**Product**
A stepper motor with planetary gearhead, 20:1, on a 60 mm frame, with its output at the end of a tube.

**Who needs it, and why**
- Builders of production machines want a ready-made turning axis that bolts to a frame and drives a hub deep inside it.
- 300 a year.

**Performance**
- 6 N m rated, up to 180°/s (30 rpm); 10 N m peak, up to 15 rpm; endless, both ways.
- Backlash: 20 arcmin at most.
- Supply: 24 V DC, 3 A, through the host's driver.

**Size and mass**
- 250 mm long over the motor's plug, 115 mm wide, 70 mm high; 2 kg at most.

**What it fits** (x and y from the output axis, turned 45° clockwise to the room's sides, seen from the output)
- Host's mounting face: M6 threads at (-22, 13.7), (22.2, 19.3) and (-23, -20.3).
- Host's bore: 33 mm, seating 30 to 45 mm in front of that face. The tube ends 65 mm in front of it.
- Host's hub: 1 kg, three 5.1 mm holes on a 9.5 mm circle, an 18 mm nose, and a 23 mm shoulder that pushes back with up to 100 N.
- Sensor holder: M4 threads at (-25.2, -10.5) and (-10.4, -25.1).
- Setting gauge: reads a 3 mm wide index blade on the -x side, 18 to 20 mm from the axis and behind the mounting face; 100 N inward or sideways.
- Beside the drive: two snap-in panel plugs and one screwed connector; 100 N push or pull.
- Motor: replaceable, with the NEMA 23 face.

**Use**
- Dry, indoors, 5 to 40 °C. No regreasing, and no grease in the tube.
- Someone may lean on the rear end: 200 N.

**Our shop**
Milling, turning, grinding, gear cutting and assembly, with suppliers of castings, forgings, extrusions, mouldings, sheet work, sintered parts, heat treatment and coatings.

## Design

**What the torque asks of the motor**

At 30 rpm and 20:1 the motor turns at 600 rpm. I assume that greased gears on plain bushes pass 80 per cent, and that a shaft seal takes 0.05 N m.

- Rated: 6.05 / (20 × 0.8) = 0.38 N m
- Peak: 10.05 / (20 × 0.8) = 0.63 N m, below 300 rpm

A 60 mm stepper, 46 mm long, holds 1.1 N m and gives about 0.8 N m at 600 rpm. That is twice the rated need, so a longer motor isn't needed. At 2.8 A and 0.75 ohm a phase, copper loss is 2 × 0.75 × 2.8² = 12 W. With 24 W at the shaft that makes 36 W, before iron and driver losses, against a supply of 72 W.

**Main choices**

| Choice | Taken | Alternative | Why it loses |
|---|---|---|---|
| Stages | two, in one ring of 72 teeth, module 0.6 | one | on the 43.2 mm pitch circle, its sun would be 43.2 / 19 = 2.3 mm; the motor's shaft is 6.35 mm |
| Order | 5:1, then 4:1 | 4:1, then 5:1 | the second sun would have 18 teeth and a 9.3 mm root circle, round a 9 mm bore |
| Output bearings | 70 mm apart in the tube | side by side at the flange | bearing play grows about 34 times at the mouth; 70 mm apart, it only doubles |
| Housing | one casting | milled from a block | a block of 82 × 61 × 132 mm weighs 1.8 kg; the piece weighs about 0.3 kg |

**Two stages inside one ring**

The first stage has a sun of 18 teeth and planets of 27: 1 + 72/18 = 5. The second has a sun of 24 and planets of 24: 1 + 72/24 = 4. Each has three planets.

At peak, each second planet's pin carries 10 / (3 × 0.0144) = 231 N, so each mesh carries 116 N, before losses. Over 10.2 mm of full tooth, root stress is about 116 / (10.2 × 0.6 × 0.34) = 56 MPa. If one planet took everything it would be 170 MPa, which suits case-hardened steel. The bronze bushes see 231 / (5 × 8) = 5.8 MPa.

The motor's shaft projects 21 mm and ends inside the second sun. That sun's 9 mm bore clears it and holds a bush, which runs on a 5 mm tip of the output shaft.

The first sun is bonded on the motor's shaft and follows its run-out. The first planets are therefore cut 0.036 mm thin, for 0.048 mm of backlash a mesh. Second-stage meshes have 0.024 mm, and the planets' bushes 0.02 mm of play. At the output:

- second stage: (0.024 + 0.02) / 14.4 = 10.5 arcmin
- first stage: (0.048 + 0.02) / 13.5 / 4 = 4.3 arcmin

**Reaching through the host's frame**

The housing joins flange, mounting ears and tube. The ears are turned 45° to the flange, as the holes and the room require. The tube is 32 mm across, with a 33 mm band, 17.5 mm long, where the host's bore seats. The 200 N at the rear end gives 28 N m behind the ears, which is under 10 MPa in the 34 mm neck.

The fillet between tube and mounting face is only 0.4 mm. It ends at 32 + 2 × 0.4 = 32.8 mm, inside the host's 33 mm bore. A fillet of 1.5 mm would reach 35 mm and foul the bore's edge, unless that had a chamfer of 1 mm, which the brief doesn't give. At this corner the 200 N makes 29.4 N m:

- If the tube leads it all to the host's bore, it sees 11 MPa, and about four times that, 44 MPa, at the fillet.
- If the ears take it all, the upper bolt carries 1.1 kN, 10 mm from the tube. Over 25 × 7 mm that is 54 MPa, and about 2.4 times that, 130 MPa, at the fillet.

Cast A356 in the T6 state yields at about 165 MPa.

Two sealed 6901 bearings carry the 12 mm shaft. The rear one is fixed; the front one has 1 mm to float. A lip seal behind them keeps grease out of the tube. The shaft's weakest place is its 10 mm rear seat. The 8.2 mm circle left beside the keyseat sees 92 MPa at 10 N m.

**The hub end**

Three pins share 10 / (3 × 0.00475) = 702 N each. With the hub's force halfway along their 8.8 mm projection, they see about 250 MPa, so they are hardened. Coupling and output carrier are pressed on the shaft, free of play, and keyed against overload.

The hub's shoulder runs on a brass ring, keyed in an acetal liner. The liner leads 100 N to the housing at about 1.5 MPa under the ring. The turning coupling stays 1 mm behind it.

**Connectors and index blade**

The bracket is 2 mm steel. With 100 N at the outer connector, the section through the openings sees 134 MPa. If only the two strips nearest the load worked, it would be 261 MPa; 1.5 mm sheet would then see 464 MPa and yield.

The index blade is part of a key whose foot fills a 5 mm groove in the tube. Its finger is 1.5 mm thick. 100 N inward on a 4.8 mm lever gives 427 MPa, so it is hardened stainless steel. Sideways, across its 3 mm width, the same load gives 213 MPa. The finger ends 0.2 mm behind the mounting face.

**Pieces at 300 a year**

| Piece | Material | Process, and what it asks |
|---|---|---|
| Output housing | A356 | investment cast; seats turned from both ends, mounting face and its 0.4 mm corner with them |
| Gear case | 6061-T6 | milled; both bores in one set-up |
| Motor adapter | 6061-T6 | turned; outside and recess in one holding |
| Suns, planets | 16MnCr5 | hobbed, case hardened; all but the first sun ground |
| Ring gear | 42CrMo4 | turned from tempered tube, broached through, nitrided; no quench, so it stays round |
| Output shaft | 42CrMo4 | turned, hardened under the seal, ground |
| Output carrier | 42CrMo4 | turned; bore and pin holes reamed together |
| First carrier | C45 | turned; spline broached through |
| Coupling | C45 | turned; blind keyway broached into a chip groove |
| Drive pins | 100Cr6 | turned, hardened, ground |
| Index key | stainless 420 | milled, hardened, ground to the groove |
| Spacer, distance ring | 11SMnPb30 | turned |
| Bracket | S355 | laser cut flat, blackened |
| Thrust ring | brass C260 | laser cut |
| Thrust washers | spring steel | laser cut from hardened strip |
| Mouth liner | acetal | turned; pocket milled |

Bought: motor, bearings, bushes, planet pins, seal, shims, circlips, keys, dowels, fasteners, plugs, wires, label and grease.

**Lead and grease**

Four 20 AWG wires, 220 mm long, run from the motor's socket to a panel plug, drawn loose, which snaps into the bracket's upper opening. Both plugs are rated for 9 A or more, against 4 A peak. No wire passes a turning part. Six shots of synthetic grease go between the planets, for life.

**Order of assembly and service**

1. The shaft, with front bearing, coupling and pins, enters from the mouth. Rear bearing, circlips, seal and output carrier follow from behind. A tube under the coupling's cup floor takes the pressing force, so no ball or circlip does.
2. The bracket goes on before the gear case. An ear covers its screws, so their nuts are tightened from behind the flange.
3. The gear case is screwed on, then both stages are loaded from the rear, then the adapter.
4. The motor and its sun go on with four M4 screws. Then the liner closes the mouth, and the lead is plugged in last.

For service, the motor comes off by those four screws, with its sun; a spare motor needs its own sun bonded on. Three M4 threads in the output carrier take a puller.

**Verdicts**

The model that follows has no brake. For hosts whose load can turn the hub, that need is missed, and it holds up the release of their drives only.

| Target | Verdict |
|---|---|
| 20:1, endless | met |
| 6 N m at 30 rpm; 10 N m peak | to be tested, with the ordered motor's pull-out curve |
| Backlash 20 arcmin | 14.8 worked out, without the hub's own play; to be measured. The hub's 5.1 mm holes on 5.03 mm pins add 0.07 / 4.75 = 0.0147 rad, or 51 arcmin. The buyer must say whether the limit counts at the hub; if it does, hub and pins need a joint without play |
| 24 V, 3 A | 36 W plus iron and driver losses, without a brake; to be tested |
| 250 × 115 × 70 mm | met without a brake: 224.5 × 100.5 × 61 mm |
| 2 kg | about 1.7 kg estimated, without a brake; to be weighed |
| Host's holes, bore and hub; sensor holder; gauge; NEMA 23 face | met in nominal size: holes and threads lie where the brief puts them, the hub's 18 mm nose passes an 18.4 mm ring, the blade is 3 mm wide and 18.1 to 19.6 mm from the axis, and the motor has the 38.1 mm pilot and 47.14 mm screw square; the fillet between tube and ears ends at 32.8 mm, inside the 33 mm bore. The band is drawn at 33 mm too, so its tolerance must be set from that of the host's bore, which the brief doesn't give |
| Hub thrust, connector load, index blade | strength met: 1.5 MPa on acetal, which yields at about 65; 261 MPa on S355, which yields at 355; 427 MPa on hardened 420, which yields above 1000; the brass ring's wear and drag and the latches of the snap-in plugs are to be tested |
| 200 N at the rear | met in the neck; the ears' share depends on the host's bore, so to be tested |
| Grease for life at 5 to 40 °C, none in the tube | to be tested |

Limits and open points:

- At the loose limit of tolerance, the press fits hold an estimated 8 N m. The last of the peak then leans on the keys. Before release, the tolerance must be narrowed until the fits alone hold 10 N m, or the keys' play and wear under reversing peaks worked out.
- There is no brake or encoder. With the supply cut, the load can drive the gears backward. Where weight or a spring in the host can do that, a hand could be crushed, so there the motor must come with a power-off brake that holds at least 10 / 20 = 0.5 N m and leaves the motor's screws and plug within reach from behind; its length, mass, current and two more wires have to be worked out against the brief's limits. Lost steps go unseen, so the host must home the axis.
- Hubs over 1 kg need bearings of their own.

design.py (build123d, millimetres) builds the pieces and their assembly, and ends with product, the parts list, where each made piece names the folder of its shop programs. Its other words: bodies: what moves as one, the first standing still; joins: how the copies of a body hold; joints: a tree, each at 0 in the pose drawn; couples: gears, screws, belts and cables; cables: drawn only; order: each copy with the way it comes from, and how far; show: about six seconds of the product at work; stands: false if it is held, hung or bolted down; mounted: what a wall, door or bench holds; planet: wheels on a carrier; part_of: the larger machine; yearly: how many are made in a year; spec: the ratings, loads, sizes and flows of such a product; drives: what moves each axis; tools: tool points with their payload. Part 1 of 2:

FILE: design.py
"""Geared stepper drive, 60 mm frame, 20:1, with a cast output tube and a three-pin coupling.

Most pieces are built with their axis along Z, +Z toward the mouth of the tube.
A station (..._AT) is a distance along that axis from the front face of the flange.
"""
import math

from build123d import *


FRAME = 60
AXIS_HEIGHT = FRAME / 2
SCREW_SQUARE = 47.14  # NEMA 23 hole pattern
PILOT_D, PILOT_H = 38.1, 1.6  # NEMA 23 pilot
LEAD_IN = 0.5
EDGE = 0.3
CLEAR = {2: 2.4, 3: 3.4, 4: 4.5, 5: 5.5, 6: 6.6}  # ISO 273 clearance holes
PITCH = {2: 0.4, 3: 0.5, 4: 0.7, 5: 0.8}
SLIP, TIGHT, PIN_TIGHT = 0.03, 0.02, 0.03  # play of a located fit, interference of a press fit, and of a loaded one
SEAT_TIGHT = 0.008  # bearing seats, m5
HUB_TIGHT = 0.035  # coupling and output carrier on the shaft, at the tight limit of their H7 bores and h6 seats
REAM_STOCK, REAM_RUN_ON, DRILL_POINT = 0.2, 1, math.tan(math.radians(20))
DOWEL_D, DOWEL_L, DOWEL_HOLE, DOWEL_DEPTH = 3, 8, 3.1, 5
HOUSING_DOWEL = (15, -25)  # it clocks the housing on the case
OFFSET_SCREW = (25, -25)  # this flange screw stands further out in its slot, where a straight driver passes the large ear

# Output housing. Its own X and Y follow the ear plate, which stands at EAR_TURN to the flange.
EAR_TURN = 45
FLANGE_T, FLANGE_CORNER, NOTCH_R = 9, 4, 8
SLOT_TRAVEL, SLOT_SHIFT = 8.8, 3  # the slots of one diagonal lie further out
TUBE_D, TUBE_L, NECK_D, NECK_FILLET, EAR_FILLET = 32, 120, 34, 2, 1.5
FACE_FILLET = 0.4  # between tube and mounting face; it stays inside the edge of the host's 33 mm bore
BAND_D, BAND_FROM, BAND_TO, BAND_RAMP = 33, 83.5, 101, 2
RELIEF_D, RELIEF_W = 31.4, 0.9
EAR_AT, EAR_T, EAR_HALF, EAR_TOP, EAR_BOTTOM, EAR_CUT, EAR_CORNER = 55, 7, 32.5, 25.3, -29.8, 14, 4.5
EAR_INNER, EAR_EDGE = -1.5, 0.4
EAR_HEEL = -6  # lower end of the large ear
EAR_BOLTS = [(-22, 13.7), (22.2, 19.3), (-23, -20.3)]  # M6 into the host's frame
EAR_TAPS = [(-25.2, -10.5), (-10.4, -25.1)]  # M4
GROOVE_W, GROOVE_FLOOR, GROOVE_CUTTER, GROOVE_TO = 5, 12, 63, 63
GROOVE_FROM = 33
SPIGOT_D, SPIGOT_H, RECESS_D, RECESS_AT = 42, 2.5, 39, -7.5
SHAFT_WAY_D = 16
MOUTH_D, MOUTH_AT = 28.5, 104

# Index key in the groove
KEY_BLADE, KEY_STEP_AT, KEY_TOP, KEY_SUNK = 3, 48.7, 22.2, 0.2  # its tip stays behind the ears' mounting face
KEY_FINGER = (18.1, 19.6)
KEY_W, KEY_FOOT, KEY_RISER, KEY_SCREWS_AT = GROOVE_W - SLIP, 4.5, 3.5, (35.5, 41)  # the foot fits the groove
KEY_ROOT = 1.3

# Connector bracket, in the flange's X and Y
BRACKET_T, BRACKET_CORNER = 2, 3
BRACKET_OUTLINE = [(-23, 10), (-32, FRAME / 2), (-49.3, FRAME / 2), (-61.5, 10)]  # upper half
BRACKET_SCREWS = [(-27, 7), (-27, -7)]
NUT_POCKET_W, NUT_POCKET_DEPTH = 10, 4  # the small ear covers these screws, so they are tightened by their nuts, from behind
PLUG_W, PLUG_EAR_W, PLUG_EAR, LATCH_W, LATCH_H = 9.8, 5.5, 2.4, 4, 1.5  # Mini-Fit style panel cut-outs
PLUG_OPENINGS = [((-38.7, 21.6), 9.8, 0), ((-40, -0.4), 13.8, 90)]  # middle, length, turn
WINDOW_X, WINDOW_W, WINDOW_H, WINDOW_HOLES, WINDOW_SLIT = -54.3, 7.5, 16.8, 24.2, 4.7
CABLE_WAY_X, CABLE_WAY_W, CABLE_WAY_TOP = -38.7, 10, -19

# Mouth
LINER_L, LINER_LIP_D, LINER_TIGHT = 15, 23.6, 0.08
RING_D, RING_BORE, RING_T, RING_SUNK, RING_PLAY = 24, 18.4, 1.5, 0.8, 0.15
LINER_BORE, RING_GROOVE_D, RING_GROOVE_W, CUP_GAP = 22, 24.2, 1.6, 1  # the ring's seat in the liner, and the turning cup's distance behind it
BEAD_H, BEAD_FROM, BEAD_TO, BEAD_LAND = 0.2, 1, 3, 1  # snaps into the housing
SKIRT_BORE, SKIRT_L = 25.5, 9  # the liner's wall is thin and even under the bead, so that it gives all round
BEAD_GROOVE = (29.3, 0.7, 3.2)  # diameter, from and to above the liner's seat
TAB_W, TAB_REACH, TAB_CORNER, TAB_TURN = 6.6, 12.9, 0.5, 3.5
TAB_POCKET_DEPTH, TAB_POCKET_CORNER = 2.5, 0.8  # the tab's pocket ends just behind the ring
COUPLING_D, COUPLING_FLOOR, COUPLING_NOSE_D, COUPLING_BORE_L, CUP_BORE = 21, 22, 15.5, 13, 18.6
CHIP_ROOM_D, CHIP_ROOM_W, CHIP_ROOM_AT = 15.4, 2, 10.5  # where the keyway runs out
PINS, PIN_D, PIN_CIRCLE, PIN_TURN, PIN_NOSE = 3, 5, 9.5, 48, 1.5
PIN_L, PIN_SEAT, PIN_LEAD = 16, 7.2, 0.7

# Output shaft and what it carries
SHAFT_D, SHAFT_END_D, SHAFT_PILOT_L = 12, 10, 7
PRESS_LEAD = 2.5  # each press seat starts with a cone, so that the key finds its keyway before the fit grips
OUTPUT_BEARING, MOTOR_BEARING = (12, 24, 6, 15.8), (8, 19, 6, 11.5)  # 6901 and 698: bore, outside, width, inner ring
REAR_BEARING_AT, FRONT_BEARING_AT, BEARING_FLOAT = 13, 83, 1
SPACER_D, SPACER_BORE, DISTANCE_BORE, DISTANCE_L, SHIM_T = 15, 12.1, 21, 3, 0.5  # the shim is picked at assembly to take up the end play
SHAFT_CLIP, BORE_CLIP = (11.5, 1, 1.1), (25.2, 1.2, 1.3)  # DIN 471 and 472: groove, ring, groove width
SEAL_D, SEAL_W, SEAL_AT = 26, 7, 6
FEATHER_W, FEATHER_L, FEATHER_SUNK, FEATHER_HUB, FEATHER_INSET = 3, 10, 1.8, 1.4, 1  # DIN 6885
KEYWAY_TURN = PIN_TURN

# Gear case
CASE_W, CASE_L, CASE_CORNER = 59, 37, 3
CASE_FRONT_TAP, CASE_REAR_TAP = 15.5, 10.5

# Gears
MODULE, PRESSURE_ANGLE, THINNING, PLANETS = 0.6, 20, 0.012, 3
RING_TEETH, SUN1_TEETH, PLANET1_TEETH, SUN2_TEETH, PLANET2_TEETH = 72, 18, 27, 24, 24
PLANET1_W, PLANET2_W, PLANET_PIN_D, BUSH_D, BUSH1_L, BUSH2_L = 7, 12, 5, 9, 5, 8
PIN1_L, PIN2_L = 12, 20
PLANET1_THINNING = 0.036  # the first stage's backlash takes up the run-out of the motor's shaft, pilot and sun
PLANET_PLAY = 0.02  # of a planet's bush on its pin; it counts in the backlash
TOOTH_LEAD = (1.2, 0.7)  # chamfer on the ends of the teeth: down their depth, and along them
GEAR_RING_D, GEAR_RING_L, ROUND_KEY_D, ROUND_KEY_L, ROUND_KEY_TURN, ROUND_KEY_GROOVE = 52, 27, 4, 10, 45, 4.1
ADAPTER_ROOM, ADAPTER_T, ADAPTER_RECESS, ADAPTER_HOLE = 4, 3.8, 1.8, 14  # the motor seats on the case, not on the adapter
WASHER_D, WASHER_BORE, WASHER_T, END_PLAY = 41, 17, 0.5, 0.1
CARRIER1_D, CARRIER1_T, CARRIER2_D, CARRIER2_T, HUB_D, HUB_L = 36, 5, 38, 8, 18, 5
SUN_SHIM, SUN1_RECESS, SUN1_RECESS_D = (6, 12, 1), 2, 6.5
SPLINE_BORE, BOND_GAP, PULLER_THREAD = 13.6, 0.04, 4
GREASE1_D, GREASE1_ORBIT, GREASE2_D = 11.2, 15.3, 13  # six shots between the planets, 6.7 ml: a third of the free room

# Motor: a NEMA 24 hybrid stepper with the NEMA 23 face, bought complete
MOTOR_W, MOTOR_L, MOTOR_CORNER, FRONT_CAP_CUT, CAP_T = FRAME, 46, 4, 5, 10
LABEL_FROM, LABEL_L, LABEL_T = 12, 33.5, 0.15
MOTOR_SHAFT_D, MOTOR_SHAFT_OUT, MOTOR_FLAT, MOTOR_FLAT_L = 6.35, 21, 5.85, 15  # NEMA 23 D shaft
TIE_XY, TIE_L, TIE_HEAD, MOUNT_HEAD, MOUNT_HOLE = (16, 26), 40, (6.5, 2.5), (7.5, 4.5), 5  # heads: counterbore and its depth
SOCKET, SOCKET_PITCH, SOCKET_Y, SOCKET_SUNK = (17.7, 9.7, 11), 3.96, -19.6, 4  # JST VH, 4 ways
LEAD_D, LEAD_BEND, LEAD_TURN_Y, LEAD_END_Y = 1.8, 14, 205, 125
# The motor's inside is its maker's; insulators, wiring and wave washer are left out
STATOR_BORE, AIR_GAP, ROTOR_HALF_L, ROTOR_TEETH, TOOTH_GAP, TOOTH_DEPTH = 36, 0.05, 11, 50, 1.2, 0.9
POLES, POLE_TEETH, POLE_W, SHOE_BACK, YOKE, SLOT_MOUTH = 8, 5, 6.5, 20.5, 26, 3.4
COIL_BUILD, COIL_L, MAGNET_D, MAGNET_T = 3.5, 4.5, 32, 2
CAP_POCKET, CAP_POCKET_DEPTH, CAP_HUB_D, CAP_RELIEF_D, CAP_HOLE = 26.5, 4.5, 26, 15, 9

# Worked out
STACK_L = MOTOR_L - 2 * CAP_T
KEY_TIP_AT = EAR_AT - KEY_SUNK
ORBIT1, ORBIT2 = MODULE * (SUN1_TEETH + PLANET1_TEETH) / 2, MODULE * (SUN2_TEETH + PLANET2_TEETH) / 2
RATIO1, RATIO2 = 1 + RING_TEETH / SUN1_TEETH, 1 + RING_TEETH / SUN2_TEETH
SCREW_RADIUS = SCREW_SQUARE / math.sqrt(2)
MOTOR_AT = -FLANGE_T - CASE_L
STACK_AT = MOTOR_AT - CAP_T - STACK_L
MOTOR_REAR_AT = STACK_AT - CAP_T
SOCKET_AT = MOTOR_REAR_AT + SOCKET_SUNK
GEAR_RING_AT = MOTOR_AT + ADAPTER_ROOM
PLANET1_AT = GEAR_RING_AT + WASHER_T + END_PLAY
CARRIER1_AT = PLANET1_AT + PLANET1_W + 2 * END_PLAY
MID_WASHER_AT = CARRIER1_AT + CARRIER1_T + END_PLAY
PLANET2_AT = MID_WASHER_AT + WASHER_T + END_PLAY
CARRIER2_AT = PLANET2_AT + PLANET2_W + 2 * END_PLAY
SUN1_AT = MOTOR_AT + MOTOR_SHAFT_OUT - MOTOR_FLAT_L - SUN1_RECESS
SHIM_SEAT = SUN_SHIM[2] / 2
SUN2_L = CARRIER2_AT - SHIM_SEAT - END_PLAY - CARRIER1_AT
SHAFT_AT = CARRIER2_AT + SHIM_SEAT
SHAFT_CLIP_AT = REAR_BEARING_AT - SHIM_T - SHAFT_CLIP[1]
BORE_CLIP_AT = REAR_BEARING_AT - DISTANCE_L - BORE_CLIP[1]
SPACER_AT = REAR_BEARING_AT + OUTPUT_BEARING[2]
COUPLING_AT = FRONT_BEARING_AT + OUTPUT_BEARING[2]
RING_Z = LINER_L - RING_SUNK - RING_T
COUPLING_L = MOUTH_AT + RING_Z - CUP_GAP - COUPLING_AT
SHAFT_L, SHAFT_END_L = COUPLING_AT + COUPLING_BORE_L - SHAFT_AT, CARRIER2_T + HUB_L - SHIM_SEAT
KEYSEATS = [(SHAFT_END_D / 2 - FEATHER_SUNK, FEATHER_INSET + FEATHER_L / 2), (SHAFT_D / 2 - FEATHER_SUNK, SHAFT_L - FEATHER_INSET - FEATHER_L / 2)]  # floor, middle
LOW = (Align.CENTER, Align.CENTER, Align.MIN)
HIGH = (Align.CENTER, Align.CENTER, Align.MAX)
OUTWARD = (Align.MIN, Align.CENTER)


def polar(radius, degrees):
    return radius * math.cos(math.radians(degrees)), radius * math.sin(math.radians(degrees))


def turned(point, degrees):
    c, s = polar(1, degrees)
    return point[0] * c - point[1] * s, point[0] * s + point[1] * c


def around(radius, count, start=0):
    return [polar(radius, start + 360 * k / count) for k in range(count)]


CORNERS = around(SCREW_RADIUS, 4, 45)
FLANGE_SCREWS = [*CORNERS[:3], OFFSET_SCREW]
PULLER_HOLES = around(ORBIT2, PLANETS, 180 / PLANETS)
TIES = [turned(TIE_XY, 90 * k) for k in range(4)]
REAR_TIES = [(-x, y) for x, y in TIES]  # the rear cap faces the other way
FLANGE_SLOTS = [(90 * k, SCREW_RADIUS + (0 if k % 2 else SLOT_SHIFT)) for k in range(4)]  # direction, outer end


# Sketches and features that several pieces share

def half_section(points):
    """A half section through (radius, z), to be revolved about Z."""
    with BuildSketch(Plane.XZ) as section:
        with BuildLine():
            Polyline(*points, close=True)
        make_face()
    return section.sketch


def sleeve(outer, bore, length, edge=0.0):
    with BuildPart() as part:
        Cylinder(outer / 2, length, align=LOW)
        Cylinder(bore / 2, length, align=LOW, mode=Mode.SUBTRACT)
        if edge:
            chamfer(part.edges().filter_by(GeomType.CIRCLE), edge)
    return part.part


def blind_hole(d, depth, drill, drill_depth):
    """A tapped or reamed hole that runs down from z = 0, with the drill's run-on and point below it."""
    with BuildPart() as hole:
        revolve(half_section([(0, 0), (d / 2, 0), (d / 2, -depth), (drill / 2, -depth), (drill / 2, -drill_depth), (0, -drill_depth - drill / 2 * DRILL_POINT)]), Axis.Z)
    return hole.part


def tapped_hole(size, depth):
    return blind_hole(size, depth, size - PITCH[size], depth + 3 * PITCH[size])


def reamed_hole(d, depth):
    return blind_hole(d, depth, round(d - REAM_STOCK, 1), depth + REAM_RUN_ON)


def drilled_hole(d, depth):
    with BuildPart() as hole:
        revolve(half_section([(0, 0), (d / 2, 0), (d / 2, -depth), (0, -depth - d / 2 * DRILL_POINT)]), Axis.Z)
    return hole.part


def tooth_half_angle(teeth, radius, thinning):
    """Half the angle that an involute tooth takes up at a radius."""
    pitch_r = MODULE * teeth / 2
    pressure = math.radians(PRESSURE_ANGLE)
    roll = math.acos(min(1, pitch_r * math.cos(pressure) / radius))
    return math.degrees((math.pi * MODULE / 2 - thinning) / (2 * pitch_r) + math.tan(pressure) - pressure - math.tan(roll) + roll)


def gear_outline(teeth, root=None, tip=None, thinning=THINNING, turn=0, root_fillet=MODULE / 3):
    """Involute teeth; the first stands on +X."""
    pitch_r = MODULE * teeth / 2
    root, tip = root or pitch_r - 1.25 * MODULE, tip or pitch_r + MODULE
    start = max(root, pitch_r * math.cos(math.radians(PRESSURE_ANGLE)))
    lower, upper = ([polar(r, side * tooth_half_angle(teeth, r, thinning)) for r in (start, (start + tip) / 2, tip)] for side in (-1, 1))
    foot = [polar(root - MODULE / 2, side * tooth_half_angle(teeth, start, thinning)) for side in (1, -1)]
    with BuildSketch() as tooth:
        with BuildLine():
            ThreePointArc(*lower)
            ThreePointArc(lower[2], (tip, 0), upper[2])
            ThreePointArc(*upper)
            Polyline(upper[0], *foot, lower[0])
        make_face()
    with BuildSketch() as gear:
        Circle(root)
        with PolarLocations(0, teeth, turn):
            add(tooth.sketch)
        if root_fillet:
            fillet([v for v in gear.vertices() if abs(math.hypot(v.X, v.Y) - root) < 0.001], root_fillet)
    return gear.sketch


RING_GAPS = dict(teeth=RING_TEETH, root=MODULE * (RING_TEETH / 2 - 1), tip=MODULE * (RING_TEETH / 2 + 1.25), thinning=-THINNING, root_fillet=0)
SPLINE = dict(teeth=SUN2_TEETH, root=SPLINE_BORE / 2, tip=MODULE * (SUN2_TEETH / 2 + 1.2), thinning=THINNING - BOND_GAP, turn=180 / SUN2_TEETH, root_fillet=0)


def octagon(apothem):
    with BuildSketch() as shape:
        RegularPolygon(apothem, POLES, major_radius=False, rotation=180 / POLES)
    return shape.sketch


def motor_outline(grow=0.0):
    with BuildSketch() as outline:
        RectangleRounded(MOTOR_W + 2 * grow, MOTOR_W + 2 * grow, MOTOR_CORNER + grow)
    return outline.sketch


def front_cap_outline():
    with BuildSketch() as outline:
        Rectangle(MOTOR_W, MOTOR_W)
        chamfer(outline.vertices(), FRONT_CAP_CUT)
    return outline.sketch


def flange_outline():
    with BuildSketch() as outline:
        RectangleRounded(FRAME, FRAME, FLANGE_CORNER, rotation=EAR_TURN)
    return outline.sketch


def ear_outline():
    """Both ears: one plate, split by the groove."""
    lip = GROOVE_W / 2
    with BuildSketch() as ears:
        with BuildLine():
            Polyline((EAR_INNER, EAR_HEEL), (EAR_HALF, EAR_HEEL), (EAR_HALF, EAR_TOP), (EAR_CUT - EAR_HALF, EAR_TOP), (-EAR_HALF, EAR_TOP - EAR_CUT), (-EAR_HALF, lip),
                     (-GROOVE_FLOOR, lip), (-GROOVE_FLOOR, -lip), (-EAR_HALF, -lip), (-EAR_HALF, EAR_BOTTOM), (EAR_INNER, EAR_BOTTOM), close=True)
        make_face()
        fillet([v for v in ears.vertices() if abs(v.X) > EAR_HALF - 1 or v.Y < EAR_BOTTOM + 1], EAR_CORNER)
    return ears.sketch


def ear_plate(stock=0.0):
    """The ears with their broken edges; stock lies on the mounting face."""
    with BuildPart() as plate:
        extrude(Plane.XY.offset(EAR_AT - EAR_T) * ear_outline(), amount=EAR_T + stock)
        chamfer(plate.faces().sort_by(Axis.Z)[-1].edges(), EAR_EDGE + stock)
        chamfer(plate.faces().sort_by(Axis.Z)[0].edges(), EAR_EDGE)
    return plate.part


def nut_pocket(screw):
    """Room for a socket round a bracket screw's nut, open to the flange's edge."""
    with BuildSketch() as pocket:
        with Locations(turned((screw[0] - NUT_POCKET_W / 4, screw[1]), EAR_TURN)):
            SlotCenterToCenter(NUT_POCKET_W / 2, NUT_POCKET_W, rotation=EAR_TURN)
    return pocket.sketch


def countersink(d):
    """The lead-in of a hole that runs down from z = 0."""
    with BuildPart() as cone:
        Cone(d / 2, d / 2 + EDGE, EDGE, align=HIGH)
    return cone.part


# Output housing and what is fixed to it

def make_output_housing():
    tube, neck, band, seat = TUBE_D / 2, NECK_D / 2, BAND_D / 2, OUTPUT_BEARING[1] / 2
    spigot, rear, ear_back = (SPIGOT_D - SLIP) / 2, -FLANGE_T - SPIGOT_H, EAR_AT - EAR_T
    clip_from, clip_to, front_seat = BORE_CLIP_AT + BORE_CLIP[1] - BORE_CLIP[2], BORE_CLIP_AT + BORE_CLIP[1], FRONT_BEARING_AT - BEARING_FLOAT
    mouth, bead, bead_from, bead_to = MOUTH_D / 2, BEAD_GROOVE[0] / 2, MOUTH_AT + BEAD_GROOVE[1], MOUTH_AT + BEAD_GROOVE[2]
    with BuildPart() as housing:
        extrude(flange_outline(), amount=-FLANGE_T)
        fillet(housing.faces().sort_by(Axis.Z)[-1].edges(), LEAD_IN)
        add(ear_plate())
        with BuildSketch(Plane.XZ):  # spigot, neck, tube and locating band
            with BuildLine():
                Polyline((neck + NECK_FILLET, 0), (spigot, -FLANGE_T), (spigot, rear + EDGE), (spigot - EDGE, rear), (0, rear), (0, TUBE_L), (tube - EDGE, TUBE_L), (tube, TUBE_L - EDGE),
                         (tube, BAND_TO + RELIEF_W), (RELIEF_D / 2, BAND_TO + RELIEF_W), (RELIEF_D / 2, BAND_TO), (band - EDGE, BAND_TO), (band, BAND_TO - EDGE),
                         (band, BAND_FROM), (tube, BAND_FROM - BAND_RAMP), (tube, EAR_AT + FACE_FILLET))
                RadiusArc((tube, EAR_AT + FACE_FILLET), (tube + FACE_FILLET, EAR_AT), -FACE_FILLET)
                Line((tube + FACE_FILLET, EAR_AT), (neck + EAR_FILLET, ear_back))
                RadiusArc((neck + EAR_FILLET, ear_back), (neck, ear_back - EAR_FILLET), -EAR_FILLET)
                Line((neck, ear_back - EAR_FILLET), (neck, NECK_FILLET))
                RadiusArc((neck, NECK_FILLET), (neck + NECK_FILLET, 0), -NECK_FILLET)
            make_face()
        revolve(axis=Axis.Z)
        revolve(half_section([  # seats of seal, circlip, bearings and liner
            (0, rear), (RECESS_D / 2, rear), (RECESS_D / 2, RECESS_AT), (SEAL_D / 2 + LEAD_IN, RECESS_AT), (SEAL_D / 2, RECESS_AT + 3 * LEAD_IN), (SEAL_D / 2, SEAL_AT),
            (seat + EDGE, SEAL_AT), (seat, SEAL_AT + EDGE), (seat, clip_from), (BORE_CLIP[0] / 2, clip_from), (BORE_CLIP[0] / 2, clip_to), (seat, clip_to),
            (seat, SPACER_AT), (SHAFT_WAY_D / 2 + 2, SPACER_AT), (SHAFT_WAY_D / 2, SPACER_AT + 2), (SHAFT_WAY_D / 2, front_seat), (seat, front_seat),
            (seat, MOUTH_AT - LEAD_IN), (seat + LEAD_IN, MOUTH_AT), (mouth, MOUTH_AT), (mouth, bead_from), (bead, bead_from), (bead, bead_to), (mouth, bead_to),
            (mouth, TUBE_L - EDGE), (mouth + EDGE, TUBE_L), (0, TUBE_L)]), Axis.Z, mode=Mode.SUBTRACT)
        with BuildSketch(Plane.XZ):  # the groove, with the run-out of a side cutter at each end
            with Locations((-GROOVE_FLOOR - GROOVE_CUTTER / 2, (GROOVE_FROM + GROOVE_TO) / 2)):
                SlotCenterToCenter(GROOVE_TO - GROOVE_FROM, GROOVE_CUTTER, rotation=90)
        extrude(amount=GROOVE_W / 2, both=True, mode=Mode.SUBTRACT)
        with BuildSketch():  # screw slots, notch and the bracket's holes
            for direction, reach in FLANGE_SLOTS:
                with Locations(polar(reach - SLOT_TRAVEL / 2, direction)):
                    SlotCenterToCenter(SLOT_TRAVEL, CLEAR[5], rotation=direction)
            with Locations(polar(FRAME / 2, EAR_TURN)):
                Circle(NOTCH_R)
            with Locations(*[turned(p, EAR_TURN) for p in BRACKET_SCREWS]):
                Circle(CLEAR[3] / 2)
        extrude(amount=-FLANGE_T, mode=Mode.SUBTRACT)
        with Locations(polar(FRAME / 2, EAR_TURN)):
            add(countersink(2 * NOTCH_R), mode=Mode.SUBTRACT)
        for screw in BRACKET_SCREWS:
            extrude(Plane.XY.offset(-FLANGE_T) * nut_pocket(screw), amount=NUT_POCKET_DEPTH, mode=Mode.SUBTRACT)
        with BuildSketch(Plane.XY.offset(EAR_AT)):
            with Locations(*EAR_BOLTS):
                Circle(CLEAR[6] / 2)
            with Locations(*EAR_TAPS):
                Circle(4 / 2)
        extrude(amount=-EAR_T, mode=Mode.SUBTRACT)
        for places, d in ((EAR_BOLTS, CLEAR[6]), (EAR_TAPS, 4)):
            with Locations(*[(x, y, EAR_AT) for x, y in places]):
                add(countersink(d), mode=Mode.SUBTRACT)
        with BuildSketch(Plane.YZ):  # threads of the index key
            with Locations(*[(0, z) for z in KEY_SCREWS_AT]):
                Circle(2 / 2)
        extrude(amount=-GROOVE_FLOOR, mode=Mode.SUBTRACT)
        with Locations(Location((*turned(HOUSING_DOWEL, EAR_TURN), -FLANGE_T), (180, 0, 0))):
            add(drilled_hole(DOWEL_HOLE, DOWEL_DEPTH), mode=Mode.SUBTRACT)
    return housing.part


def key_profile():
    """Side view of the index key: X along the tube from its heel, Y up from the groove's floor."""
    step, tip = KEY_STEP_AT - GROOVE_FROM, KEY_TIP_AT - GROOVE_FROM
    under, over, top = (r - GROOVE_FLOOR for r in (*KEY_FINGER, KEY_TOP))
    roots = [(step, under), (step, over), (step - KEY_RISER, KEY_FOOT)]
    with BuildSketch() as profile:
        with BuildLine():
            Polyline((0, 0), (step, 0), roots[0], (tip, under), (tip, over), roots[1], (step, top), (step - KEY_RISER, top), roots[2], (0, KEY_FOOT), close=True)
        make_face()
        fillet([v for v in profile.vertices() if any(math.dist((v.X, v.Y), p) < 0.01 for p in roots)], KEY_ROOT)
    return profile.sketch


def make_index_key():
    """Its foot fills the groove, whose walls take the side load; the screws only hold it down."""
    with BuildPart() as key:
        extrude(key_profile(), amount=KEY_W)
        with Locations((0, KEY_FOOT, 0)):  # the blade above the foot is narrower
            Box(KEY_TIP_AT, KEY_TOP, KEY_W - KEY_BLADE, align=Align.MIN, mode=Mode.SUBTRACT)
        with BuildSketch(Plane.XZ):
            with Locations(*[(z - GROOVE_FROM, KEY_W / 2) for z in KEY_SCREWS_AT]):
                Circle(CLEAR[2] / 2)
        extrude(amount=-KEY_FOOT, mode=Mode.SUBTRACT)
    return key.part


def make_connector_bracket():
    with BuildPart() as bracket:
        with BuildSketch() as flat:
            with BuildLine():
                Polyline(*BRACKET_OUTLINE, *[(x, -y) for x, y in reversed(BRACKET_OUTLINE)], close=True)
            make_face()
            fillet(flat.vertices(), BRACKET_CORNER)
            for middle, length, turn in PLUG_OPENINGS:
                with Locations(Location(middle, turn)):
                    Rectangle(length, PLUG_W, mode=Mode.SUBTRACT)
                    Rectangle(length + 2 * PLUG_EAR, PLUG_EAR_W, mode=Mode.SUBTRACT)
                    Rectangle(LATCH_W, PLUG_W / 2 + LATCH_H, align=(Align.CENTER, Align.MIN), mode=Mode.SUBTRACT)
            with Locations((WINDOW_X, 0)):
                Rectangle(WINDOW_W, WINDOW_H, mode=Mode.SUBTRACT)
                Rectangle(2 * WINDOW_W, WINDOW_SLIT, align=(Align.MAX, Align.CENTER), mode=Mode.SUBTRACT)
                with GridLocations(0, WINDOW_HOLES, 1, 2):
                    Circle(CLEAR[3] / 2, mode=Mode.SUBTRACT)
            with Locations((CABLE_WAY_X, CABLE_WAY_TOP)):
                RectangleRounded(CABLE_WAY_W, FRAME / 2, BRACKET_CORNER, align=(Align.CENTER, Align.MAX), mode=Mode.SUBTRACT)
            with Locations(*BRACKET_SCREWS):
                Circle(CLEAR[3] / 2, mode=Mode.SUBTRACT)
        extrude(amount=BRACKET_T)
    return bracket.part


def tab_pocket():
    with BuildSketch() as pocket:
        RectangleRounded(TAB_REACH + RING_PLAY, TAB_W + 2 * RING_PLAY, TAB_POCKET_CORNER, align=OUTWARD)
    return pocket.sketch


def make_mouth_liner():
    """Its bead holds it in the tube. The thrust ring snaps past its lip onto a seat, which leads the thrust to the housing, and its pocket keeps the ring from turning."""
    outer, bore, groove, lip, skirt = (MOUTH_D + LINER_TIGHT) / 2, LINER_BORE / 2, RING_GROOVE_D / 2, LINER_LIP_D / 2, SKIRT_BORE / 2
    with BuildPart() as liner:
        revolve(half_section([(skirt + EDGE, 0), (outer - LEAD_IN, 0), (outer, BEAD_FROM), (outer + BEAD_H, BEAD_TO - BEAD_LAND), (outer + BEAD_H, BEAD_TO),
                              (outer, BEAD_TO), (outer, LINER_L - EDGE), (outer - EDGE, LINER_L), (RING_D / 2, LINER_L), (lip, LINER_L - LEAD_IN),
                              (lip, RING_Z + RING_GROOVE_W), (groove, RING_Z + RING_GROOVE_W), (groove, RING_Z), (bore, RING_Z),
                              (bore, SKIRT_L + skirt - bore), (skirt, SKIRT_L), (skirt, EDGE)]), Axis.Z)
        extrude(Plane.XY.offset(LINER_L) * tab_pocket(), amount=-TAB_POCKET_DEPTH, mode=Mode.SUBTRACT)
    return liner.part


def make_thrust_ring():
    with BuildPart() as ring:
        with BuildSketch():
            Circle(RING_D / 2)
            RectangleRounded(TAB_REACH, TAB_W, TAB_CORNER, align=OUTWARD)
            Circle(RING_BORE / 2, mode=Mode.SUBTRACT)
        extrude(amount=RING_T)
    return ring.part


# Output shaft

def make_coupling():
    """A keyed hub that is pressed on until the shaft meets the floor of its bore, and a cup round the pins."""
    hub, nose, bore, room, hollow = COUPLING_D / 2, COUPLING_NOSE_D / 2, (SHAFT_D + SEAT_TIGHT - HUB_TIGHT) / 2, CHIP_ROOM_D / 2, CUP_BORE / 2
    room_to = CHIP_ROOM_AT + CHIP_ROOM_W
    with BuildPart() as coupling:
        revolve(half_section([(0, COUPLING_BORE_L), (bore, COUPLING_BORE_L), (bore, room_to), (room, room_to), (room, CHIP_ROOM_AT), (bore, CHIP_ROOM_AT), (bore, EDGE), (bore + EDGE, 0),
                              (nose, 0), (nose, LEAD_IN), (hub - LEAD_IN, LEAD_IN), (hub, 2 * LEAD_IN), (hub, COUPLING_L - EDGE), (hub - EDGE, COUPLING_L),
                              (hollow + EDGE, COUPLING_L), (hollow, COUPLING_L - EDGE), (hollow, COUPLING_FLOOR), (0, COUPLING_FLOOR)]), Axis.Z)
        with BuildSketch():
            Rectangle(SHAFT_D / 2 + FEATHER_HUB, FEATHER_W, align=OUTWARD)
        extrude(amount=CHIP_ROOM_AT, mode=Mode.SUBTRACT)
        with Locations(*[(x, y, COUPLING_FLOOR) for x, y in around(PIN_CIRCLE / 2, PINS)]):
            Cylinder(PIN_D / 2, PIN_SEAT - LEAD_IN, align=HIGH, mode=Mode.SUBTRACT)
            Cylinder((PIN_D - REAM_STOCK) / 2, PIN_SEAT, align=HIGH, mode=Mode.SUBTRACT)
    return coupling.part


def make_drive_pin():
    with BuildPart() as pin:
        Cylinder((PIN_D + PIN_TIGHT) / 2, PIN_L, align=LOW)
        fillet(pin.edges().sort_by(Axis.Z)[-1], PIN_NOSE)
        chamfer(pin.edges().sort_by(Axis.Z)[0], PIN_LEAD)
    return pin.part


def make_output_shaft():
    """Its rear tip pilots the second sun."""
    pilot, end, body, groove = PLANET_PIN_D / 2, (SHAFT_END_D + HUB_TIGHT) / 2, (SHAFT_D + SEAT_TIGHT) / 2, SHAFT_CLIP[0] / 2
    groove_to = SHAFT_CLIP_AT + SHAFT_CLIP[1] - SHAFT_AT
    groove_from = groove_to - SHAFT_CLIP[2]
    with BuildPart() as shaft:
        revolve(half_section([(0, -SHAFT_PILOT_L), (pilot - LEAD_IN, -SHAFT_PILOT_L), (pilot, LEAD_IN - SHAFT_PILOT_L), (pilot, 0),
                              (end - EDGE, 0), (end, PRESS_LEAD), (end, SHAFT_END_L), (body - EDGE, SHAFT_END_L), (body, SHAFT_END_L + 3 * LEAD_IN),
                              (body, groove_from), (groove, groove_from), (groove, groove_to), (body, groove_to), (body, SHAFT_L - PRESS_LEAD), (body - EDGE, SHAFT_L), (0, SHAFT_L)]), Axis.Z)
        for floor, middle in KEYSEATS:
            with BuildSketch(Plane.YZ.offset(floor)):
                with Locations((0, middle)):
                    SlotOverall(FEATHER_L, FEATHER_W, rotation=90)
            extrude(amount=FEATHER_W, mode=Mode.SUBTRACT)
    return shaft.part


def make_bearing_spacer():
    return sleeve(SPACER_D, SPACER_BORE, FRONT_BEARING_AT - SPACER_AT, EDGE)


def make_distance_ring():
    return sleeve(OUTPUT_BEARING[1] - 2 * SLIP, DISTANCE_BORE, DISTANCE_L, EDGE)


# Gearhead

def make_gear_case():
    with BuildPart() as case:
        with BuildSketch():
            RectangleRounded(CASE_W, CASE_W, CASE_CORNER)
        extrude(amount=CASE_L)
        ring, spigot, floor = GEAR_RING_D / 2, SPIGOT_D / 2, ADAPTER_ROOM + GEAR_RING_L
        revolve(half_section([(0, 0), (ring + LEAD_IN, 0), (ring, LEAD_IN), (ring, floor), (spigot, floor),
                              (spigot, CASE_L - LEAD_IN), (spigot + LEAD_IN, CASE_L), (0, CASE_L)]), Axis.Z, mode=Mode.SUBTRACT)
        with Locations(*[Location((x, y, 0), (180, 0, 0)) for x, y in around(ring, 2, ROUND_KEY_TURN)]):
            add(reamed_hole(ROUND_KEY_D, ADAPTER_ROOM + ROUND_KEY_L), mode=Mode.SUBTRACT)
        with Locations(*[(x, y, CASE_L) for x, y in FLANGE_SCREWS]):
            add(tapped_hole(5, CASE_FRONT_TAP), mode=Mode.SUBTRACT)
        with Locations(*[Location((x, y, 0), (180, 0, 0)) for x, y in CORNERS]):
            add(tapped_hole(4, CASE_REAR_TAP), mode=Mode.SUBTRACT)
        with Locations((*HOUSING_DOWEL, CASE_L)):
            add(reamed_hole(DOWEL_D - TIGHT, DOWEL_L / 2), mode=Mode.SUBTRACT)
    return case.part


def make_ring_gear():
    with BuildPart() as ring:
        Cylinder((GEAR_RING_D - SLIP) / 2, GEAR_RING_L, align=LOW)
        chamfer(ring.edges().filter_by(GeomType.CIRCLE), LEAD_IN)
        Cone(RING_GAPS["root"] + TOOTH_LEAD[0], RING_GAPS["root"], TOOTH_LEAD[1], align=LOW, mode=Mode.SUBTRACT)  # the planets enter at this end
        extrude(gear_outline(**RING_GAPS), amount=GEAR_RING_L, mode=Mode.SUBTRACT)
        with Locations(*around(GEAR_RING_D / 2, 2, ROUND_KEY_TURN)):
            Cylinder(ROUND_KEY_GROOVE / 2, ROUND_KEY_L, align=LOW, mode=Mode.SUBTRACT)
    return ring.part


def make_motor_adapter():
    outer, recess = (GEAR_RING_D - SLIP) / 2, PILOT_D / 2
    with BuildPart() as adapter:
        revolve(half_section([(ADAPTER_HOLE / 2, ADAPTER_RECESS), (recess, ADAPTER_RECESS), (recess, EDGE), (recess + EDGE, 0), (outer - EDGE, 0), (outer, EDGE),
                              (outer, ADAPTER_T - EDGE), (outer - EDGE, ADAPTER_T), (ADAPTER_HOLE / 2, ADAPTER_T)]), Axis.Z)
    return adapter.part


def spur_gear(teeth, width, bore, thinning=THINNING):
    """The toothed outline, extruded, and a lead-in cut into the teeth at both ends."""
    tip, (down, along) = MODULE * (teeth / 2 + 1), TOOTH_LEAD
    with BuildPart() as gear:
        extrude(gear_outline(teeth, thinning=thinning), amount=width)
        for face, inward in ((0, along), (width, -along)):
            revolve(half_section([(tip - down, face), (tip + down, face), (tip + down, face + 2 * inward)]), Axis.Z, mode=Mode.SUBTRACT)
        if bore:
            revolve(half_section([(0, 0), (bore / 2 + EDGE, 0), (bore / 2, EDGE), (bore / 2, width - EDGE), (bore / 2 + EDGE, width), (0, width)]), Axis.Z, mode=Mode.SUBTRACT)
    return gear.part


def d_section(gap=0.0):
    """The motor's shaft where it has its flat."""
    with BuildSketch() as section:
        Circle((MOTOR_SHAFT_D + gap) / 2)
        with Locations((MOTOR_FLAT - (MOTOR_SHAFT_D - gap) / 2, 0)):
            Rectangle(MOTOR_SHAFT_D, 2 * MOTOR_SHAFT_D, align=OUTWARD, mode=Mode.SUBTRACT)
    return section.sketch


def make_first_sun():
    """The flat of the motor's shaft drives it, and the end of that flat is its stop."""
    recess = SUN1_RECESS_D / 2
    with BuildPart() as sun:
        add(spur_gear(SUN1_TEETH, PLANET1_W, 0))
        revolve(half_section([(0, 0), (recess + EDGE, 0), (recess, EDGE), (recess, SUN1_RECESS), (0, SUN1_RECESS)]), Axis.Z, mode=Mode.SUBTRACT)
        extrude(d_section(BOND_GAP), amount=PLANET1_W, mode=Mode.SUBTRACT)
    return sun.part


def make_first_planet():
    return spur_gear(PLANET1_TEETH, PLANET1_W, BUSH_D, PLANET1_THINNING)


def make_second_sun():
    return spur_gear(SUN2_TEETH, SUN2_L, BUSH_D)


def make_second_planet():
    return spur_gear(PLANET2_TEETH, PLANET2_W, BUSH_D)


def make_first_carrier():
    with BuildPart() as carrier:
        Cylinder(CARRIER1_D / 2, CARRIER1_T, align=LOW)
        chamfer(carrier.edges().filter_by(GeomType.CIRCLE), EDGE)
        extrude(gear_outline(**SPLINE), amount=CARRIER1_T, mode=Mode.SUBTRACT)
        with PolarLocations(ORBIT1, PLANETS):
            Cylinder((PLANET_PIN_D - PIN_TIGHT) / 2, CARRIER1_T, align=LOW, mode=Mode.SUBTRACT)
    return carrier.part


def make_output_carrier():
    plate, hub, bore, seat, top = CARRIER2_D / 2, HUB_D / 2, SHAFT_END_D / 2, SUN_SHIM[1] / 2 + END_PLAY, CARRIER2_T + HUB_L
    with BuildPart() as carrier:
        revolve(half_section([(bore, SHIM_SEAT), (seat, SHIM_SEAT), (seat, 0), (plate - EDGE, 0), (plate, EDGE), (plate, CARRIER2_T - EDGE), (plate - EDGE, CARRIER2_T),
                              (hub, CARRIER2_T), (hub, top - EDGE), (hub - EDGE, top), (bore + EDGE, top), (bore, top - EDGE)]), Axis.Z)
        with BuildSketch():
            with PolarLocations(0, 1, KEYWAY_TURN):
                Rectangle(bore + FEATHER_HUB, FEATHER_W, align=OUTWARD)
            with PolarLocations(ORBIT2, PLANETS):
                Circle((PLANET_PIN_D - PIN_TIGHT) / 2)
            with Locations(*PULLER_HOLES):  # threads for a puller, which bears on the shaft's end face, round its tip
                Circle(PULLER_THREAD / 2)
        extrude(amount=top, mode=Mode.SUBTRACT)
    return carrier.part


def make_thrust_washer():
    return sleeve(WASHER_D, WASHER_BORE, WASHER_T)


# Bought parts: the motor

def motor_cap(outline, ties, tie_hole):
    """What both caps share. The stator lies against z = 0."""
    with BuildPart() as cap:
        extrude(outline, amount=CAP_T)
        with BuildSketch():  # room for the end turns, round the bearing's hub
            add(octagon(CAP_POCKET))
            Circle(CAP_HUB_D / 2, mode=Mode.SUBTRACT)
        extrude(amount=CAP_POCKET_DEPTH, mode=Mode.SUBTRACT)
        Cylinder(MOTOR_BEARING[1] / 2, MOTOR_BEARING[2], align=LOW, mode=Mode.SUBTRACT)
        Cylinder(CAP_RELIEF_D / 2, MOTOR_BEARING[2] + LEAD_IN, align=LOW, mode=Mode.SUBTRACT)
        with BuildSketch():
            with Locations(*CORNERS):
                Circle(MOUNT_HOLE / 2)
            with Locations(*ties):
                Circle(tie_hole / 2)
        extrude(amount=CAP_T, mode=Mode.SUBTRACT)
    return cap.part


def make_motor_front_cap():
    pilot, top = (PILOT_D - SLIP) / 2, CAP_T + PILOT_H
    with BuildPart() as cap:
        add(motor_cap(front_cap_outline(), TIES, 3))
        revolve(half_section([(0, CAP_T), (pilot, CAP_T), (pilot, top - EDGE), (pilot - EDGE, top), (0, top)]), Axis.Z)
        Cylinder(CAP_HOLE / 2, top, align=LOW, mode=Mode.SUBTRACT)
    return cap.part


def make_motor_rear_cap():
    with BuildPart() as cap:
        add(motor_cap(motor_outline(), REAR_TIES, CLEAR[3]))
        for places, (d, depth) in ((REAR_TIES, TIE_HEAD), (CORNERS, MOUNT_HEAD)):
            with Locations(*[(x, y, CAP_T) for x, y in places]):
                Cylinder(d / 2, depth, align=HIGH, mode=Mode.SUBTRACT)
        with Locations((0, SOCKET_Y, CAP_T - SOCKET_SUNK)):
            Box(*SOCKET, align=LOW, mode=Mode.SUBTRACT)
    return cap.part


def make_motor_stator():
    """The laminated stack: eight poles of five teeth."""
    gaps = [360 * pole / POLES + 360 / ROTOR_TEETH * (k - (POLE_TEETH - 2) / 2) for pole in range(POLES) for k in range(POLE_TEETH - 1)]
    with BuildPart() as stator:
        with BuildSketch():
            add(motor_outline())
            add(octagon(YOKE), mode=Mode.SUBTRACT)
            add(octagon(SHOE_BACK))
            with PolarLocations(0, POLES):
                Rectangle(YOKE, POLE_W, align=OUTWARD)
            with PolarLocations(0, POLES, 180 / POLES):
                Rectangle(YOKE, SLOT_MOUTH, align=OUTWARD, mode=Mode.SUBTRACT)
            Circle(STATOR_BORE / 2, mode=Mode.SUBTRACT)
            with Locations(*[Location(polar(STATOR_BORE / 2, a), a) for a in gaps]):
                Rectangle(2 * TOOTH_DEPTH, TOOTH_GAP, mode=Mode.SUBTRACT)
            for places, d in ((CORNERS, MOUNT_HOLE), (TIES, CLEAR[3])):
                with Locations(*places):
                    Circle(d / 2, mode=Mode.SUBTRACT)
        extrude(amount=STACK_L)
    return stator.part


def make_motor_coil():
    """The winding of a pole that lies along Z."""
    with BuildPart() as coil:
        with BuildSketch():
            RectangleRounded(STACK_L + 2 * COIL_BUILD, POLE_W + 2 * COIL_BUILD, COIL_BUILD)
            Rectangle(STACK_L, POLE_W, mode=Mode.SUBTRACT)
        extrude(amount=COIL_L)
    return coil.part


def make_motor_rotor():
    """Shaft, magnet and two toothed halves that lie half a pitch apart; z = 0 is the middle of the stator."""
    radius, face = STATOR_BORE / 2 - AIR_GAP, STACK_L / 2 + CAP_T
    with BuildPart() as rotor:
        Cylinder(MOTOR_BEARING[0] / 2, STACK_L + 2 * MOTOR_BEARING[2])
        Cylinder(MOTOR_BEARING[3] / 2, STACK_L)
        Cylinder(MAGNET_D / 2, MAGNET_T)
        for side in (1, -1):
            with BuildSketch(Plane.XY.offset(side * MAGNET_T / 2)):
                Circle(radius)
                with PolarLocations(radius, ROTOR_TEETH, side * 90 / ROTOR_TEETH):
                    Rectangle(2 * TOOTH_DEPTH, TOOTH_GAP, mode=Mode.SUBTRACT)
            extrude(amount=side * ROTOR_HALF_L)
        Cylinder(MOTOR_SHAFT_D / 2, face + MOTOR_SHAFT_OUT - MOTOR_FLAT_L, align=LOW)
        extrude(d_section(), amount=face + MOTOR_SHAFT_OUT)
        chamfer(rotor.faces().sort_by(Axis.Z)[-1].edges(), EDGE)
    return rotor.part


def make_tie_screw():
    d, head, high = 3, 5.6, 2.4  # ISO 7045
    with BuildPart() as screw:
        Cylinder(head / 2, high, align=LOW)
        fillet(screw.edges().sort_by(Axis.Z)[-1], 0.55 * high)
        Cylinder(d / 2, TIE_L, align=HIGH)
        with Locations((0, 0, high)):
            with PolarLocations(0, 2, angular_range=180):
                Box(d, 0.2 * d, 0.6 * high, align=HIGH, mode=Mode.SUBTRACT)
    return screw.part


# Other bought parts

def make_grease(d, length):
    """A shot as the dispenser leaves it, before the gears spread it."""
    with BuildPart() as shot:
        Cylinder(d / 2, length, align=LOW)
        fillet(shot.edges().filter_by(GeomType.CIRCLE), d / 8)
    return shot.part


def make_label():
    with BuildPart() as label:
        with BuildSketch():
            add(motor_outline(LABEL_T))
            add(motor_outline(), mode=Mode.SUBTRACT)
            with Locations((0, MOTOR_W / 2 - MOTOR_CORNER + LABEL_T)):
                Rectangle(2 * FRAME, FRAME, align=(Align.CENTER, Align.MIN), mode=Mode.INTERSECT)
        extrude(amount=-LABEL_L)
    return label.part


BALLS, BALL_D = 9, 3


def make_inner_ring(bore, outside, width, inner):
    with BuildPart() as ring:
        add(sleeve(inner, bore, width))
        with Locations((0, 0, width / 2)):
            Torus((bore + outside) / 4, BALL_D / 2 + TIGHT, mode=Mode.SUBTRACT)
    return ring.part


def make_outer_ring(bore, outside, width, inner):
    """With its balls and seals, which lie below the faces."""
    gap, race = inner / 2 + EDGE, outside / 2 - (outside - bore) / 8
    with BuildPart() as ring:
        revolve(half_section([(gap, EDGE), (race, EDGE), (race, 0), (outside / 2, 0), (outside / 2, width), (race, width), (race, width - EDGE), (gap, width - EDGE)]), Axis.Z)
        with Locations(*[(x, y, width / 2) for x, y in around((bore + outside) / 4, BALLS)]):
            Sphere(BALL_D / 2)
    return ring.part


def make_bush(length, play):
    """Sold oversize (r6) outside."""
    # Its bore is sold G7 and opened with a mandrel once it is pressed in; it is drawn so opened
    return sleeve(BUSH_D + TIGHT, PLANET_PIN_D + play, length, EDGE)


def make_dowel(d, length):
    with BuildPart() as pin:
        Cylinder(d / 2, length, align=LOW)
        chamfer(pin.edges().filter_by(GeomType.CIRCLE), 0.08 * d)
    return pin.part


def make_parallel_key():
    with BuildPart() as key:
        with BuildSketch():
            SlotOverall(FEATHER_L, FEATHER_W)
        extrude(amount=FEATHER_W)
    return key.part

def make_cap_screw(d, length):
    head, hexagon = {2: (3.8, 1.5), 3: (5.5, 2.5), 4: (7, 3), 5: (8.5, 4)}[d]  # ISO 4762
    with BuildPart() as screw:
        revolve(half_section([(0, -length), (0.38 * d, -length), (d / 2, 0.12 * d - length), (d / 2, 0), (head / 2, 0), (head / 2, 0.9 * d), (0.455 * head, d), (0, d)]), Axis.Z)
        with BuildSketch(Plane.XY.offset(d)):
            RegularPolygon(hexagon / 2, 6, major_radius=False)
        extrude(amount=-0.55 * d, mode=Mode.SUBTRACT)
    return screw.part


def make_nut():
    d, flats, high = 3, 5.5, 2.4  # ISO 4032
    with BuildPart() as nut:
        with BuildSketch():
            RegularPolygon(flats / 2, 6, major_radius=False)
        extrude(amount=high)
        revolve(half_section([(d / 2, 0), (flats / 2, 0), (flats / 2 + high / 2 * math.sqrt(3), high / 2), (flats / 2, high), (d / 2, high)]), Axis.Z, mode=Mode.INTERSECT)
    return nut.part


def make_lock_washer(outer, bore, thick):
    with BuildPart() as washer:
        add(sleeve(outer, bore, thick))
        with Locations(Location((0, -outer / 2, thick / 2), (0, 30, 0))):
            Box(0.2 * thick, outer / 2, 4 * thick, mode=Mode.SUBTRACT)
    return washer.part


def make_shaft_circlip():
    inner, lug, back, gap, eye = SHAFT_CLIP[0] / 2, 3.3, 1.8, 3.3, 1.7  # DIN 471
    with BuildPart() as ring:
        with BuildSketch():
            with Locations((0, 0.2 * back)):
                Circle(inner + 0.8 * back)
            Rectangle(3 * gap, inner + lug, align=(Align.CENTER, Align.MAX))
            Circle(inner + lug, mode=Mode.INTERSECT)
            Circle(inner, mode=Mode.SUBTRACT)
            Rectangle(gap, 2 * inner, align=(Align.CENTER, Align.MAX), mode=Mode.SUBTRACT)
            with Locations(*[polar(inner + lug / 2, side * 26 - 90) for side in (-1, 1)]):
                Circle(eye / 2, mode=Mode.SUBTRACT)
        extrude(amount=SHAFT_CLIP[1])
    return ring.part


def make_bore_circlip():
    outer, lug, back, gap, eye = BORE_CLIP[0] / 2, 4.4, 2.6, 5.2, 2  # DIN 472
    eyes = [polar(outer - lug / 2, side * 26 - 90) for side in (-1, 1)]
    with BuildPart() as ring:
        with BuildSketch():
            Circle(outer)
            with Locations((0, -0.2 * back)):
                Circle(outer - 0.8 * back, mode=Mode.SUBTRACT)
            with Locations(*eyes):
                Circle(0.45 * lug)
                Circle(eye / 2, mode=Mode.SUBTRACT)
            Rectangle(gap, 2 * outer, align=(Align.CENTER, Align.MAX), mode=Mode.SUBTRACT)
        extrude(amount=BORE_CLIP[1])
    return ring.part


def make_shaft_seal():
    r, room = SHAFT_D / 2, (SEAL_D - SHAFT_D) / 2
    case = [(0.93, 0), (1, 0.1), (1, 0.9), (0.93, 1), (0.76, 1), (0.72, 0.95), (0.72, 0.28)]
    lip = [(0.3, 0.28), (0.25, 0.42), (0.3, 0.56), (0.3, 0.76), (0.36, 0.8), (0.36, 0.88), (0.3, 0.95), (0.23, 0.95), (0, 0.72), (0.205, 0.28), (0.22, 0)]
    with BuildPart() as seal:
        revolve(half_section([*[(r + a * room, b * SEAL_W) for a, b in case], *[(r + a * SEAL_W, b * SEAL_W) for a, b in lip]]), Axis.Z)
    return seal.part


SOCKET_WALL, SOCKET_FLOOR, PLUG_H, KEY_RIB = 1, 3, 13.5, 1


def plug_outline(grip=0.0):
    with BuildSketch() as outline:
        Rectangle(SOCKET[0] - 2 * SOCKET_WALL + grip, SOCKET[1] - 2 * SOCKET_WALL + grip)
        with GridLocations(3 * SOCKET_PITCH, 0, 2, 1):  # polarising ribs
            Rectangle(KEY_RIB, SOCKET[1] / 2, align=(Align.CENTER, Align.MIN))
    return outline.sketch


def make_motor_socket():
    with BuildPart() as socket:
        Box(*SOCKET, align=LOW)
        extrude(Plane.XY.offset(SOCKET_FLOOR) * plug_outline(), amount=SOCKET[2], mode=Mode.SUBTRACT)
    return socket.part


def make_motor_plug():
    with BuildPart() as plug:
        extrude(plug_outline(2 * SLIP), amount=PLUG_H)
    return plug.part


PANEL_PLUG_W, PANEL_PLUG_L, PANEL_PLUG_PITCH, PANEL_PLUG_SEAT = 9.6, 24, 4.2, 10
PANEL_PLUG_STOP, PANEL_PLUG_BARB, PANEL_EAR_T = 16.4, 15.6, 1  # in the upper opening its stops pass the flange's edge by 0.5


def make_panel_plug():
    """It goes into the bracket from behind: two spring ears stop on the sheet and snap over it."""
    wide, seat = PANEL_PLUG_W, PANEL_PLUG_SEAT
    body, slot, stop, barb, front = wide / 2, wide / 2 + PLUG_EAR, PANEL_PLUG_STOP / 2, PANEL_PLUG_BARB / 2, seat + BRACKET_T + END_PLAY
    heel, root, inner = seat - LATCH_W, front + 2 * LATCH_W, slot - PANEL_EAR_T
    with BuildPart() as plug:
        Box(wide, wide, PANEL_PLUG_L, align=LOW)
        with BuildSketch(Plane.XZ):
            with BuildLine():
                Polyline((inner, heel), (stop, heel), (stop, seat), (slot, seat), (slot, front), (barb, front), (body + PANEL_EAR_T, root), (body, root),
                         (body, root - 2 * PANEL_EAR_T), (inner, front), close=True)
            make_face()
            mirror(about=Plane.YZ)
        extrude(amount=(PLUG_EAR_W - 0.5) / 2, both=True)
        with Locations((0, wide / 2, PANEL_PLUG_L - LATCH_W)):
            Box(LATCH_W - 0.5, 2 * LATCH_H - 0.2, LATCH_W)  # catch
        with Locations((0, 0, PANEL_PLUG_L)):
            with GridLocations(PANEL_PLUG_PITCH, PANEL_PLUG_PITCH, 2, 2):
                Box(3.7, 3.7, 9, align=HIGH, mode=Mode.SUBTRACT)
    return plug.part


# Placing: the axis lies level, with the mouth toward -y

DRIVE = Location((0, 0, AXIS_HEIGHT), (90, 0, 0))
BACKWARD, ACROSS = Rot(0, 180, 0), Rot(0, 90, 0)
FLAT_WASHER = {3: (7, 3.2, 0.5), 5: (9, 5.3, 1)}  # outside, bore, thickness
LOCK_WASHER = {3: (5.6, 3.1, 1), 5: (8.8, 5.1, 1.6)}


def at(station, xy=(0, 0), turn=0):
    return DRIVE * Location((*xy, station), (0, 0, turn))


def point(station, xy=(0, 0)):
    return [xy[0], -station, AXIS_HEIGHT + xy[1]]


if __name__ == "__main__":
    first_planet, second_planet, thrust_washer, drive_pin = make_first_planet(), make_second_planet(), make_thrust_washer(), make_drive_pin()
    short_bush, long_bush, coil = make_bush(BUSH1_L, PLANET_PLAY), make_bush(BUSH2_L, PLANET_PLAY), make_motor_coil()
    orbit1, orbit2 = around(ORBIT1, PLANETS), around(ORBIT2, PLANETS)
    output_seats, motor_seats = (REAR_BEARING_AT, FRONT_BEARING_AT), (STACK_AT - MOTOR_BEARING[2], STACK_AT + STACK_L)
    ears = at(0, turn=-EAR_TURN)
    assembly = Compound(children=[
        ears * make_output_housing(),  # Output housing-1
        ears * Location(Plane((-GROOVE_FLOOR, KEY_W / 2, GROOVE_FROM), x_dir=(0, 0, 1), z_dir=(0, -1, 0))) * make_index_key(),  # Index key-1
        *[ears * Location((-GROOVE_FLOOR - KEY_FOOT, 0, z), (0, -90, 0)) * make_cap_screw(2, 8) for z in KEY_SCREWS_AT],  # Key screw
        at(0) * make_connector_bracket(),  # Connector bracket-1
        *[at(BRACKET_T, xy) * sleeve(*FLAT_WASHER[3]) for xy in BRACKET_SCREWS],  # Bracket washer
        *[at(BRACKET_T + FLAT_WASHER[3][2], xy) * make_lock_washer(*LOCK_WASHER[3]) for xy in BRACKET_SCREWS],  # Bracket lock washer
        *[at(BRACKET_T + FLAT_WASHER[3][2] + LOCK_WASHER[3][2], xy) * make_cap_screw(3, 12) for xy in BRACKET_SCREWS],  # Bracket screw
        *[at(NUT_POCKET_DEPTH - FLANGE_T, xy, 90) * BACKWARD * make_nut() for xy in BRACKET_SCREWS],  # Bracket nut
        *[at(0, xy) * sleeve(*FLAT_WASHER[5]) for xy in FLANGE_SCREWS],  # Flange washer
        *[at(FLAT_WASHER[5][2], xy) * make_lock_washer(*LOCK_WASHER[5]) for xy in FLANGE_SCREWS],  # Flange lock washer
        *[at(FLAT_WASHER[5][2] + LOCK_WASHER[5][2], xy) * make_cap_screw(5, 25) for xy in FLANGE_SCREWS],  # Flange screw
        at(MOUTH_AT, turn=TAB_TURN - 90) * make_mouth_liner(),  # Mouth liner-1
        at(MOUTH_AT + RING_Z, turn=TAB_TURN - 90) * make_thrust_ring(),  # Thrust ring-1
        at(COUPLING_AT, turn=PIN_TURN) * make_coupling(),  # Coupling-1
        *[at(COUPLING_AT + COUPLING_FLOOR - PIN_SEAT, xy) * drive_pin for xy in around(PIN_CIRCLE / 2, PINS, PIN_TURN)],  # Drive pin
        at(SHAFT_AT, turn=PIN_TURN) * make_output_shaft(),  # Output shaft-1
        *[at(z) * make_inner_ring(*OUTPUT_BEARING) for z in output_seats],  # Output bearing inner ring
        *[at(z) * make_outer_ring(*OUTPUT_BEARING) for z in output_seats],  # Output bearing outer ring
        at(SPACER_AT) * make_bearing_spacer(),  # Bearing spacer-1
        at(REAR_BEARING_AT - SHIM_T) * sleeve(18, SHAFT_D + 2 * SLIP, SHIM_T),  # Bearing shim-1
        at(SHAFT_CLIP_AT) * make_shaft_circlip(),  # Shaft circlip-1
        at(REAR_BEARING_AT - DISTANCE_L) * make_distance_ring(),  # Distance ring-1
        at(BORE_CLIP_AT) * make_bore_circlip(),  # Bore circlip-1
        at(SEAL_AT) * BACKWARD * make_shaft_seal(),  # Shaft seal-1
        *[at(SHAFT_AT + middle, polar(floor, KEYWAY_TURN), KEYWAY_TURN) * ACROSS * make_parallel_key() for floor, middle in KEYSEATS],  # Parallel key
        at(CARRIER2_AT) * make_output_carrier(),  # Output carrier-1
        at(CARRIER2_AT - SHIM_SEAT) * sleeve(SUN_SHIM[1], SUN_SHIM[0], SUN_SHIM[2]),  # Sun shim-1
        *[at(CARRIER2_AT + CARRIER2_T - PIN2_L, xy) * make_dowel(PLANET_PIN_D, PIN2_L) for xy in orbit2],  # Second planet pin
        *[at(PLANET2_AT, xy, 120 * k) * second_planet for k, xy in enumerate(orbit2)],  # Second planet
        *[at(PLANET2_AT + (PLANET2_W - BUSH2_L) / 2, xy) * long_bush for xy in orbit2],  # Second planet bush
        *[at(CARRIER2_AT, xy) * BACKWARD * make_grease(GREASE2_D, PLANET2_W) for xy in around(ORBIT2, PLANETS, 180 / PLANETS)],  # Second stage grease
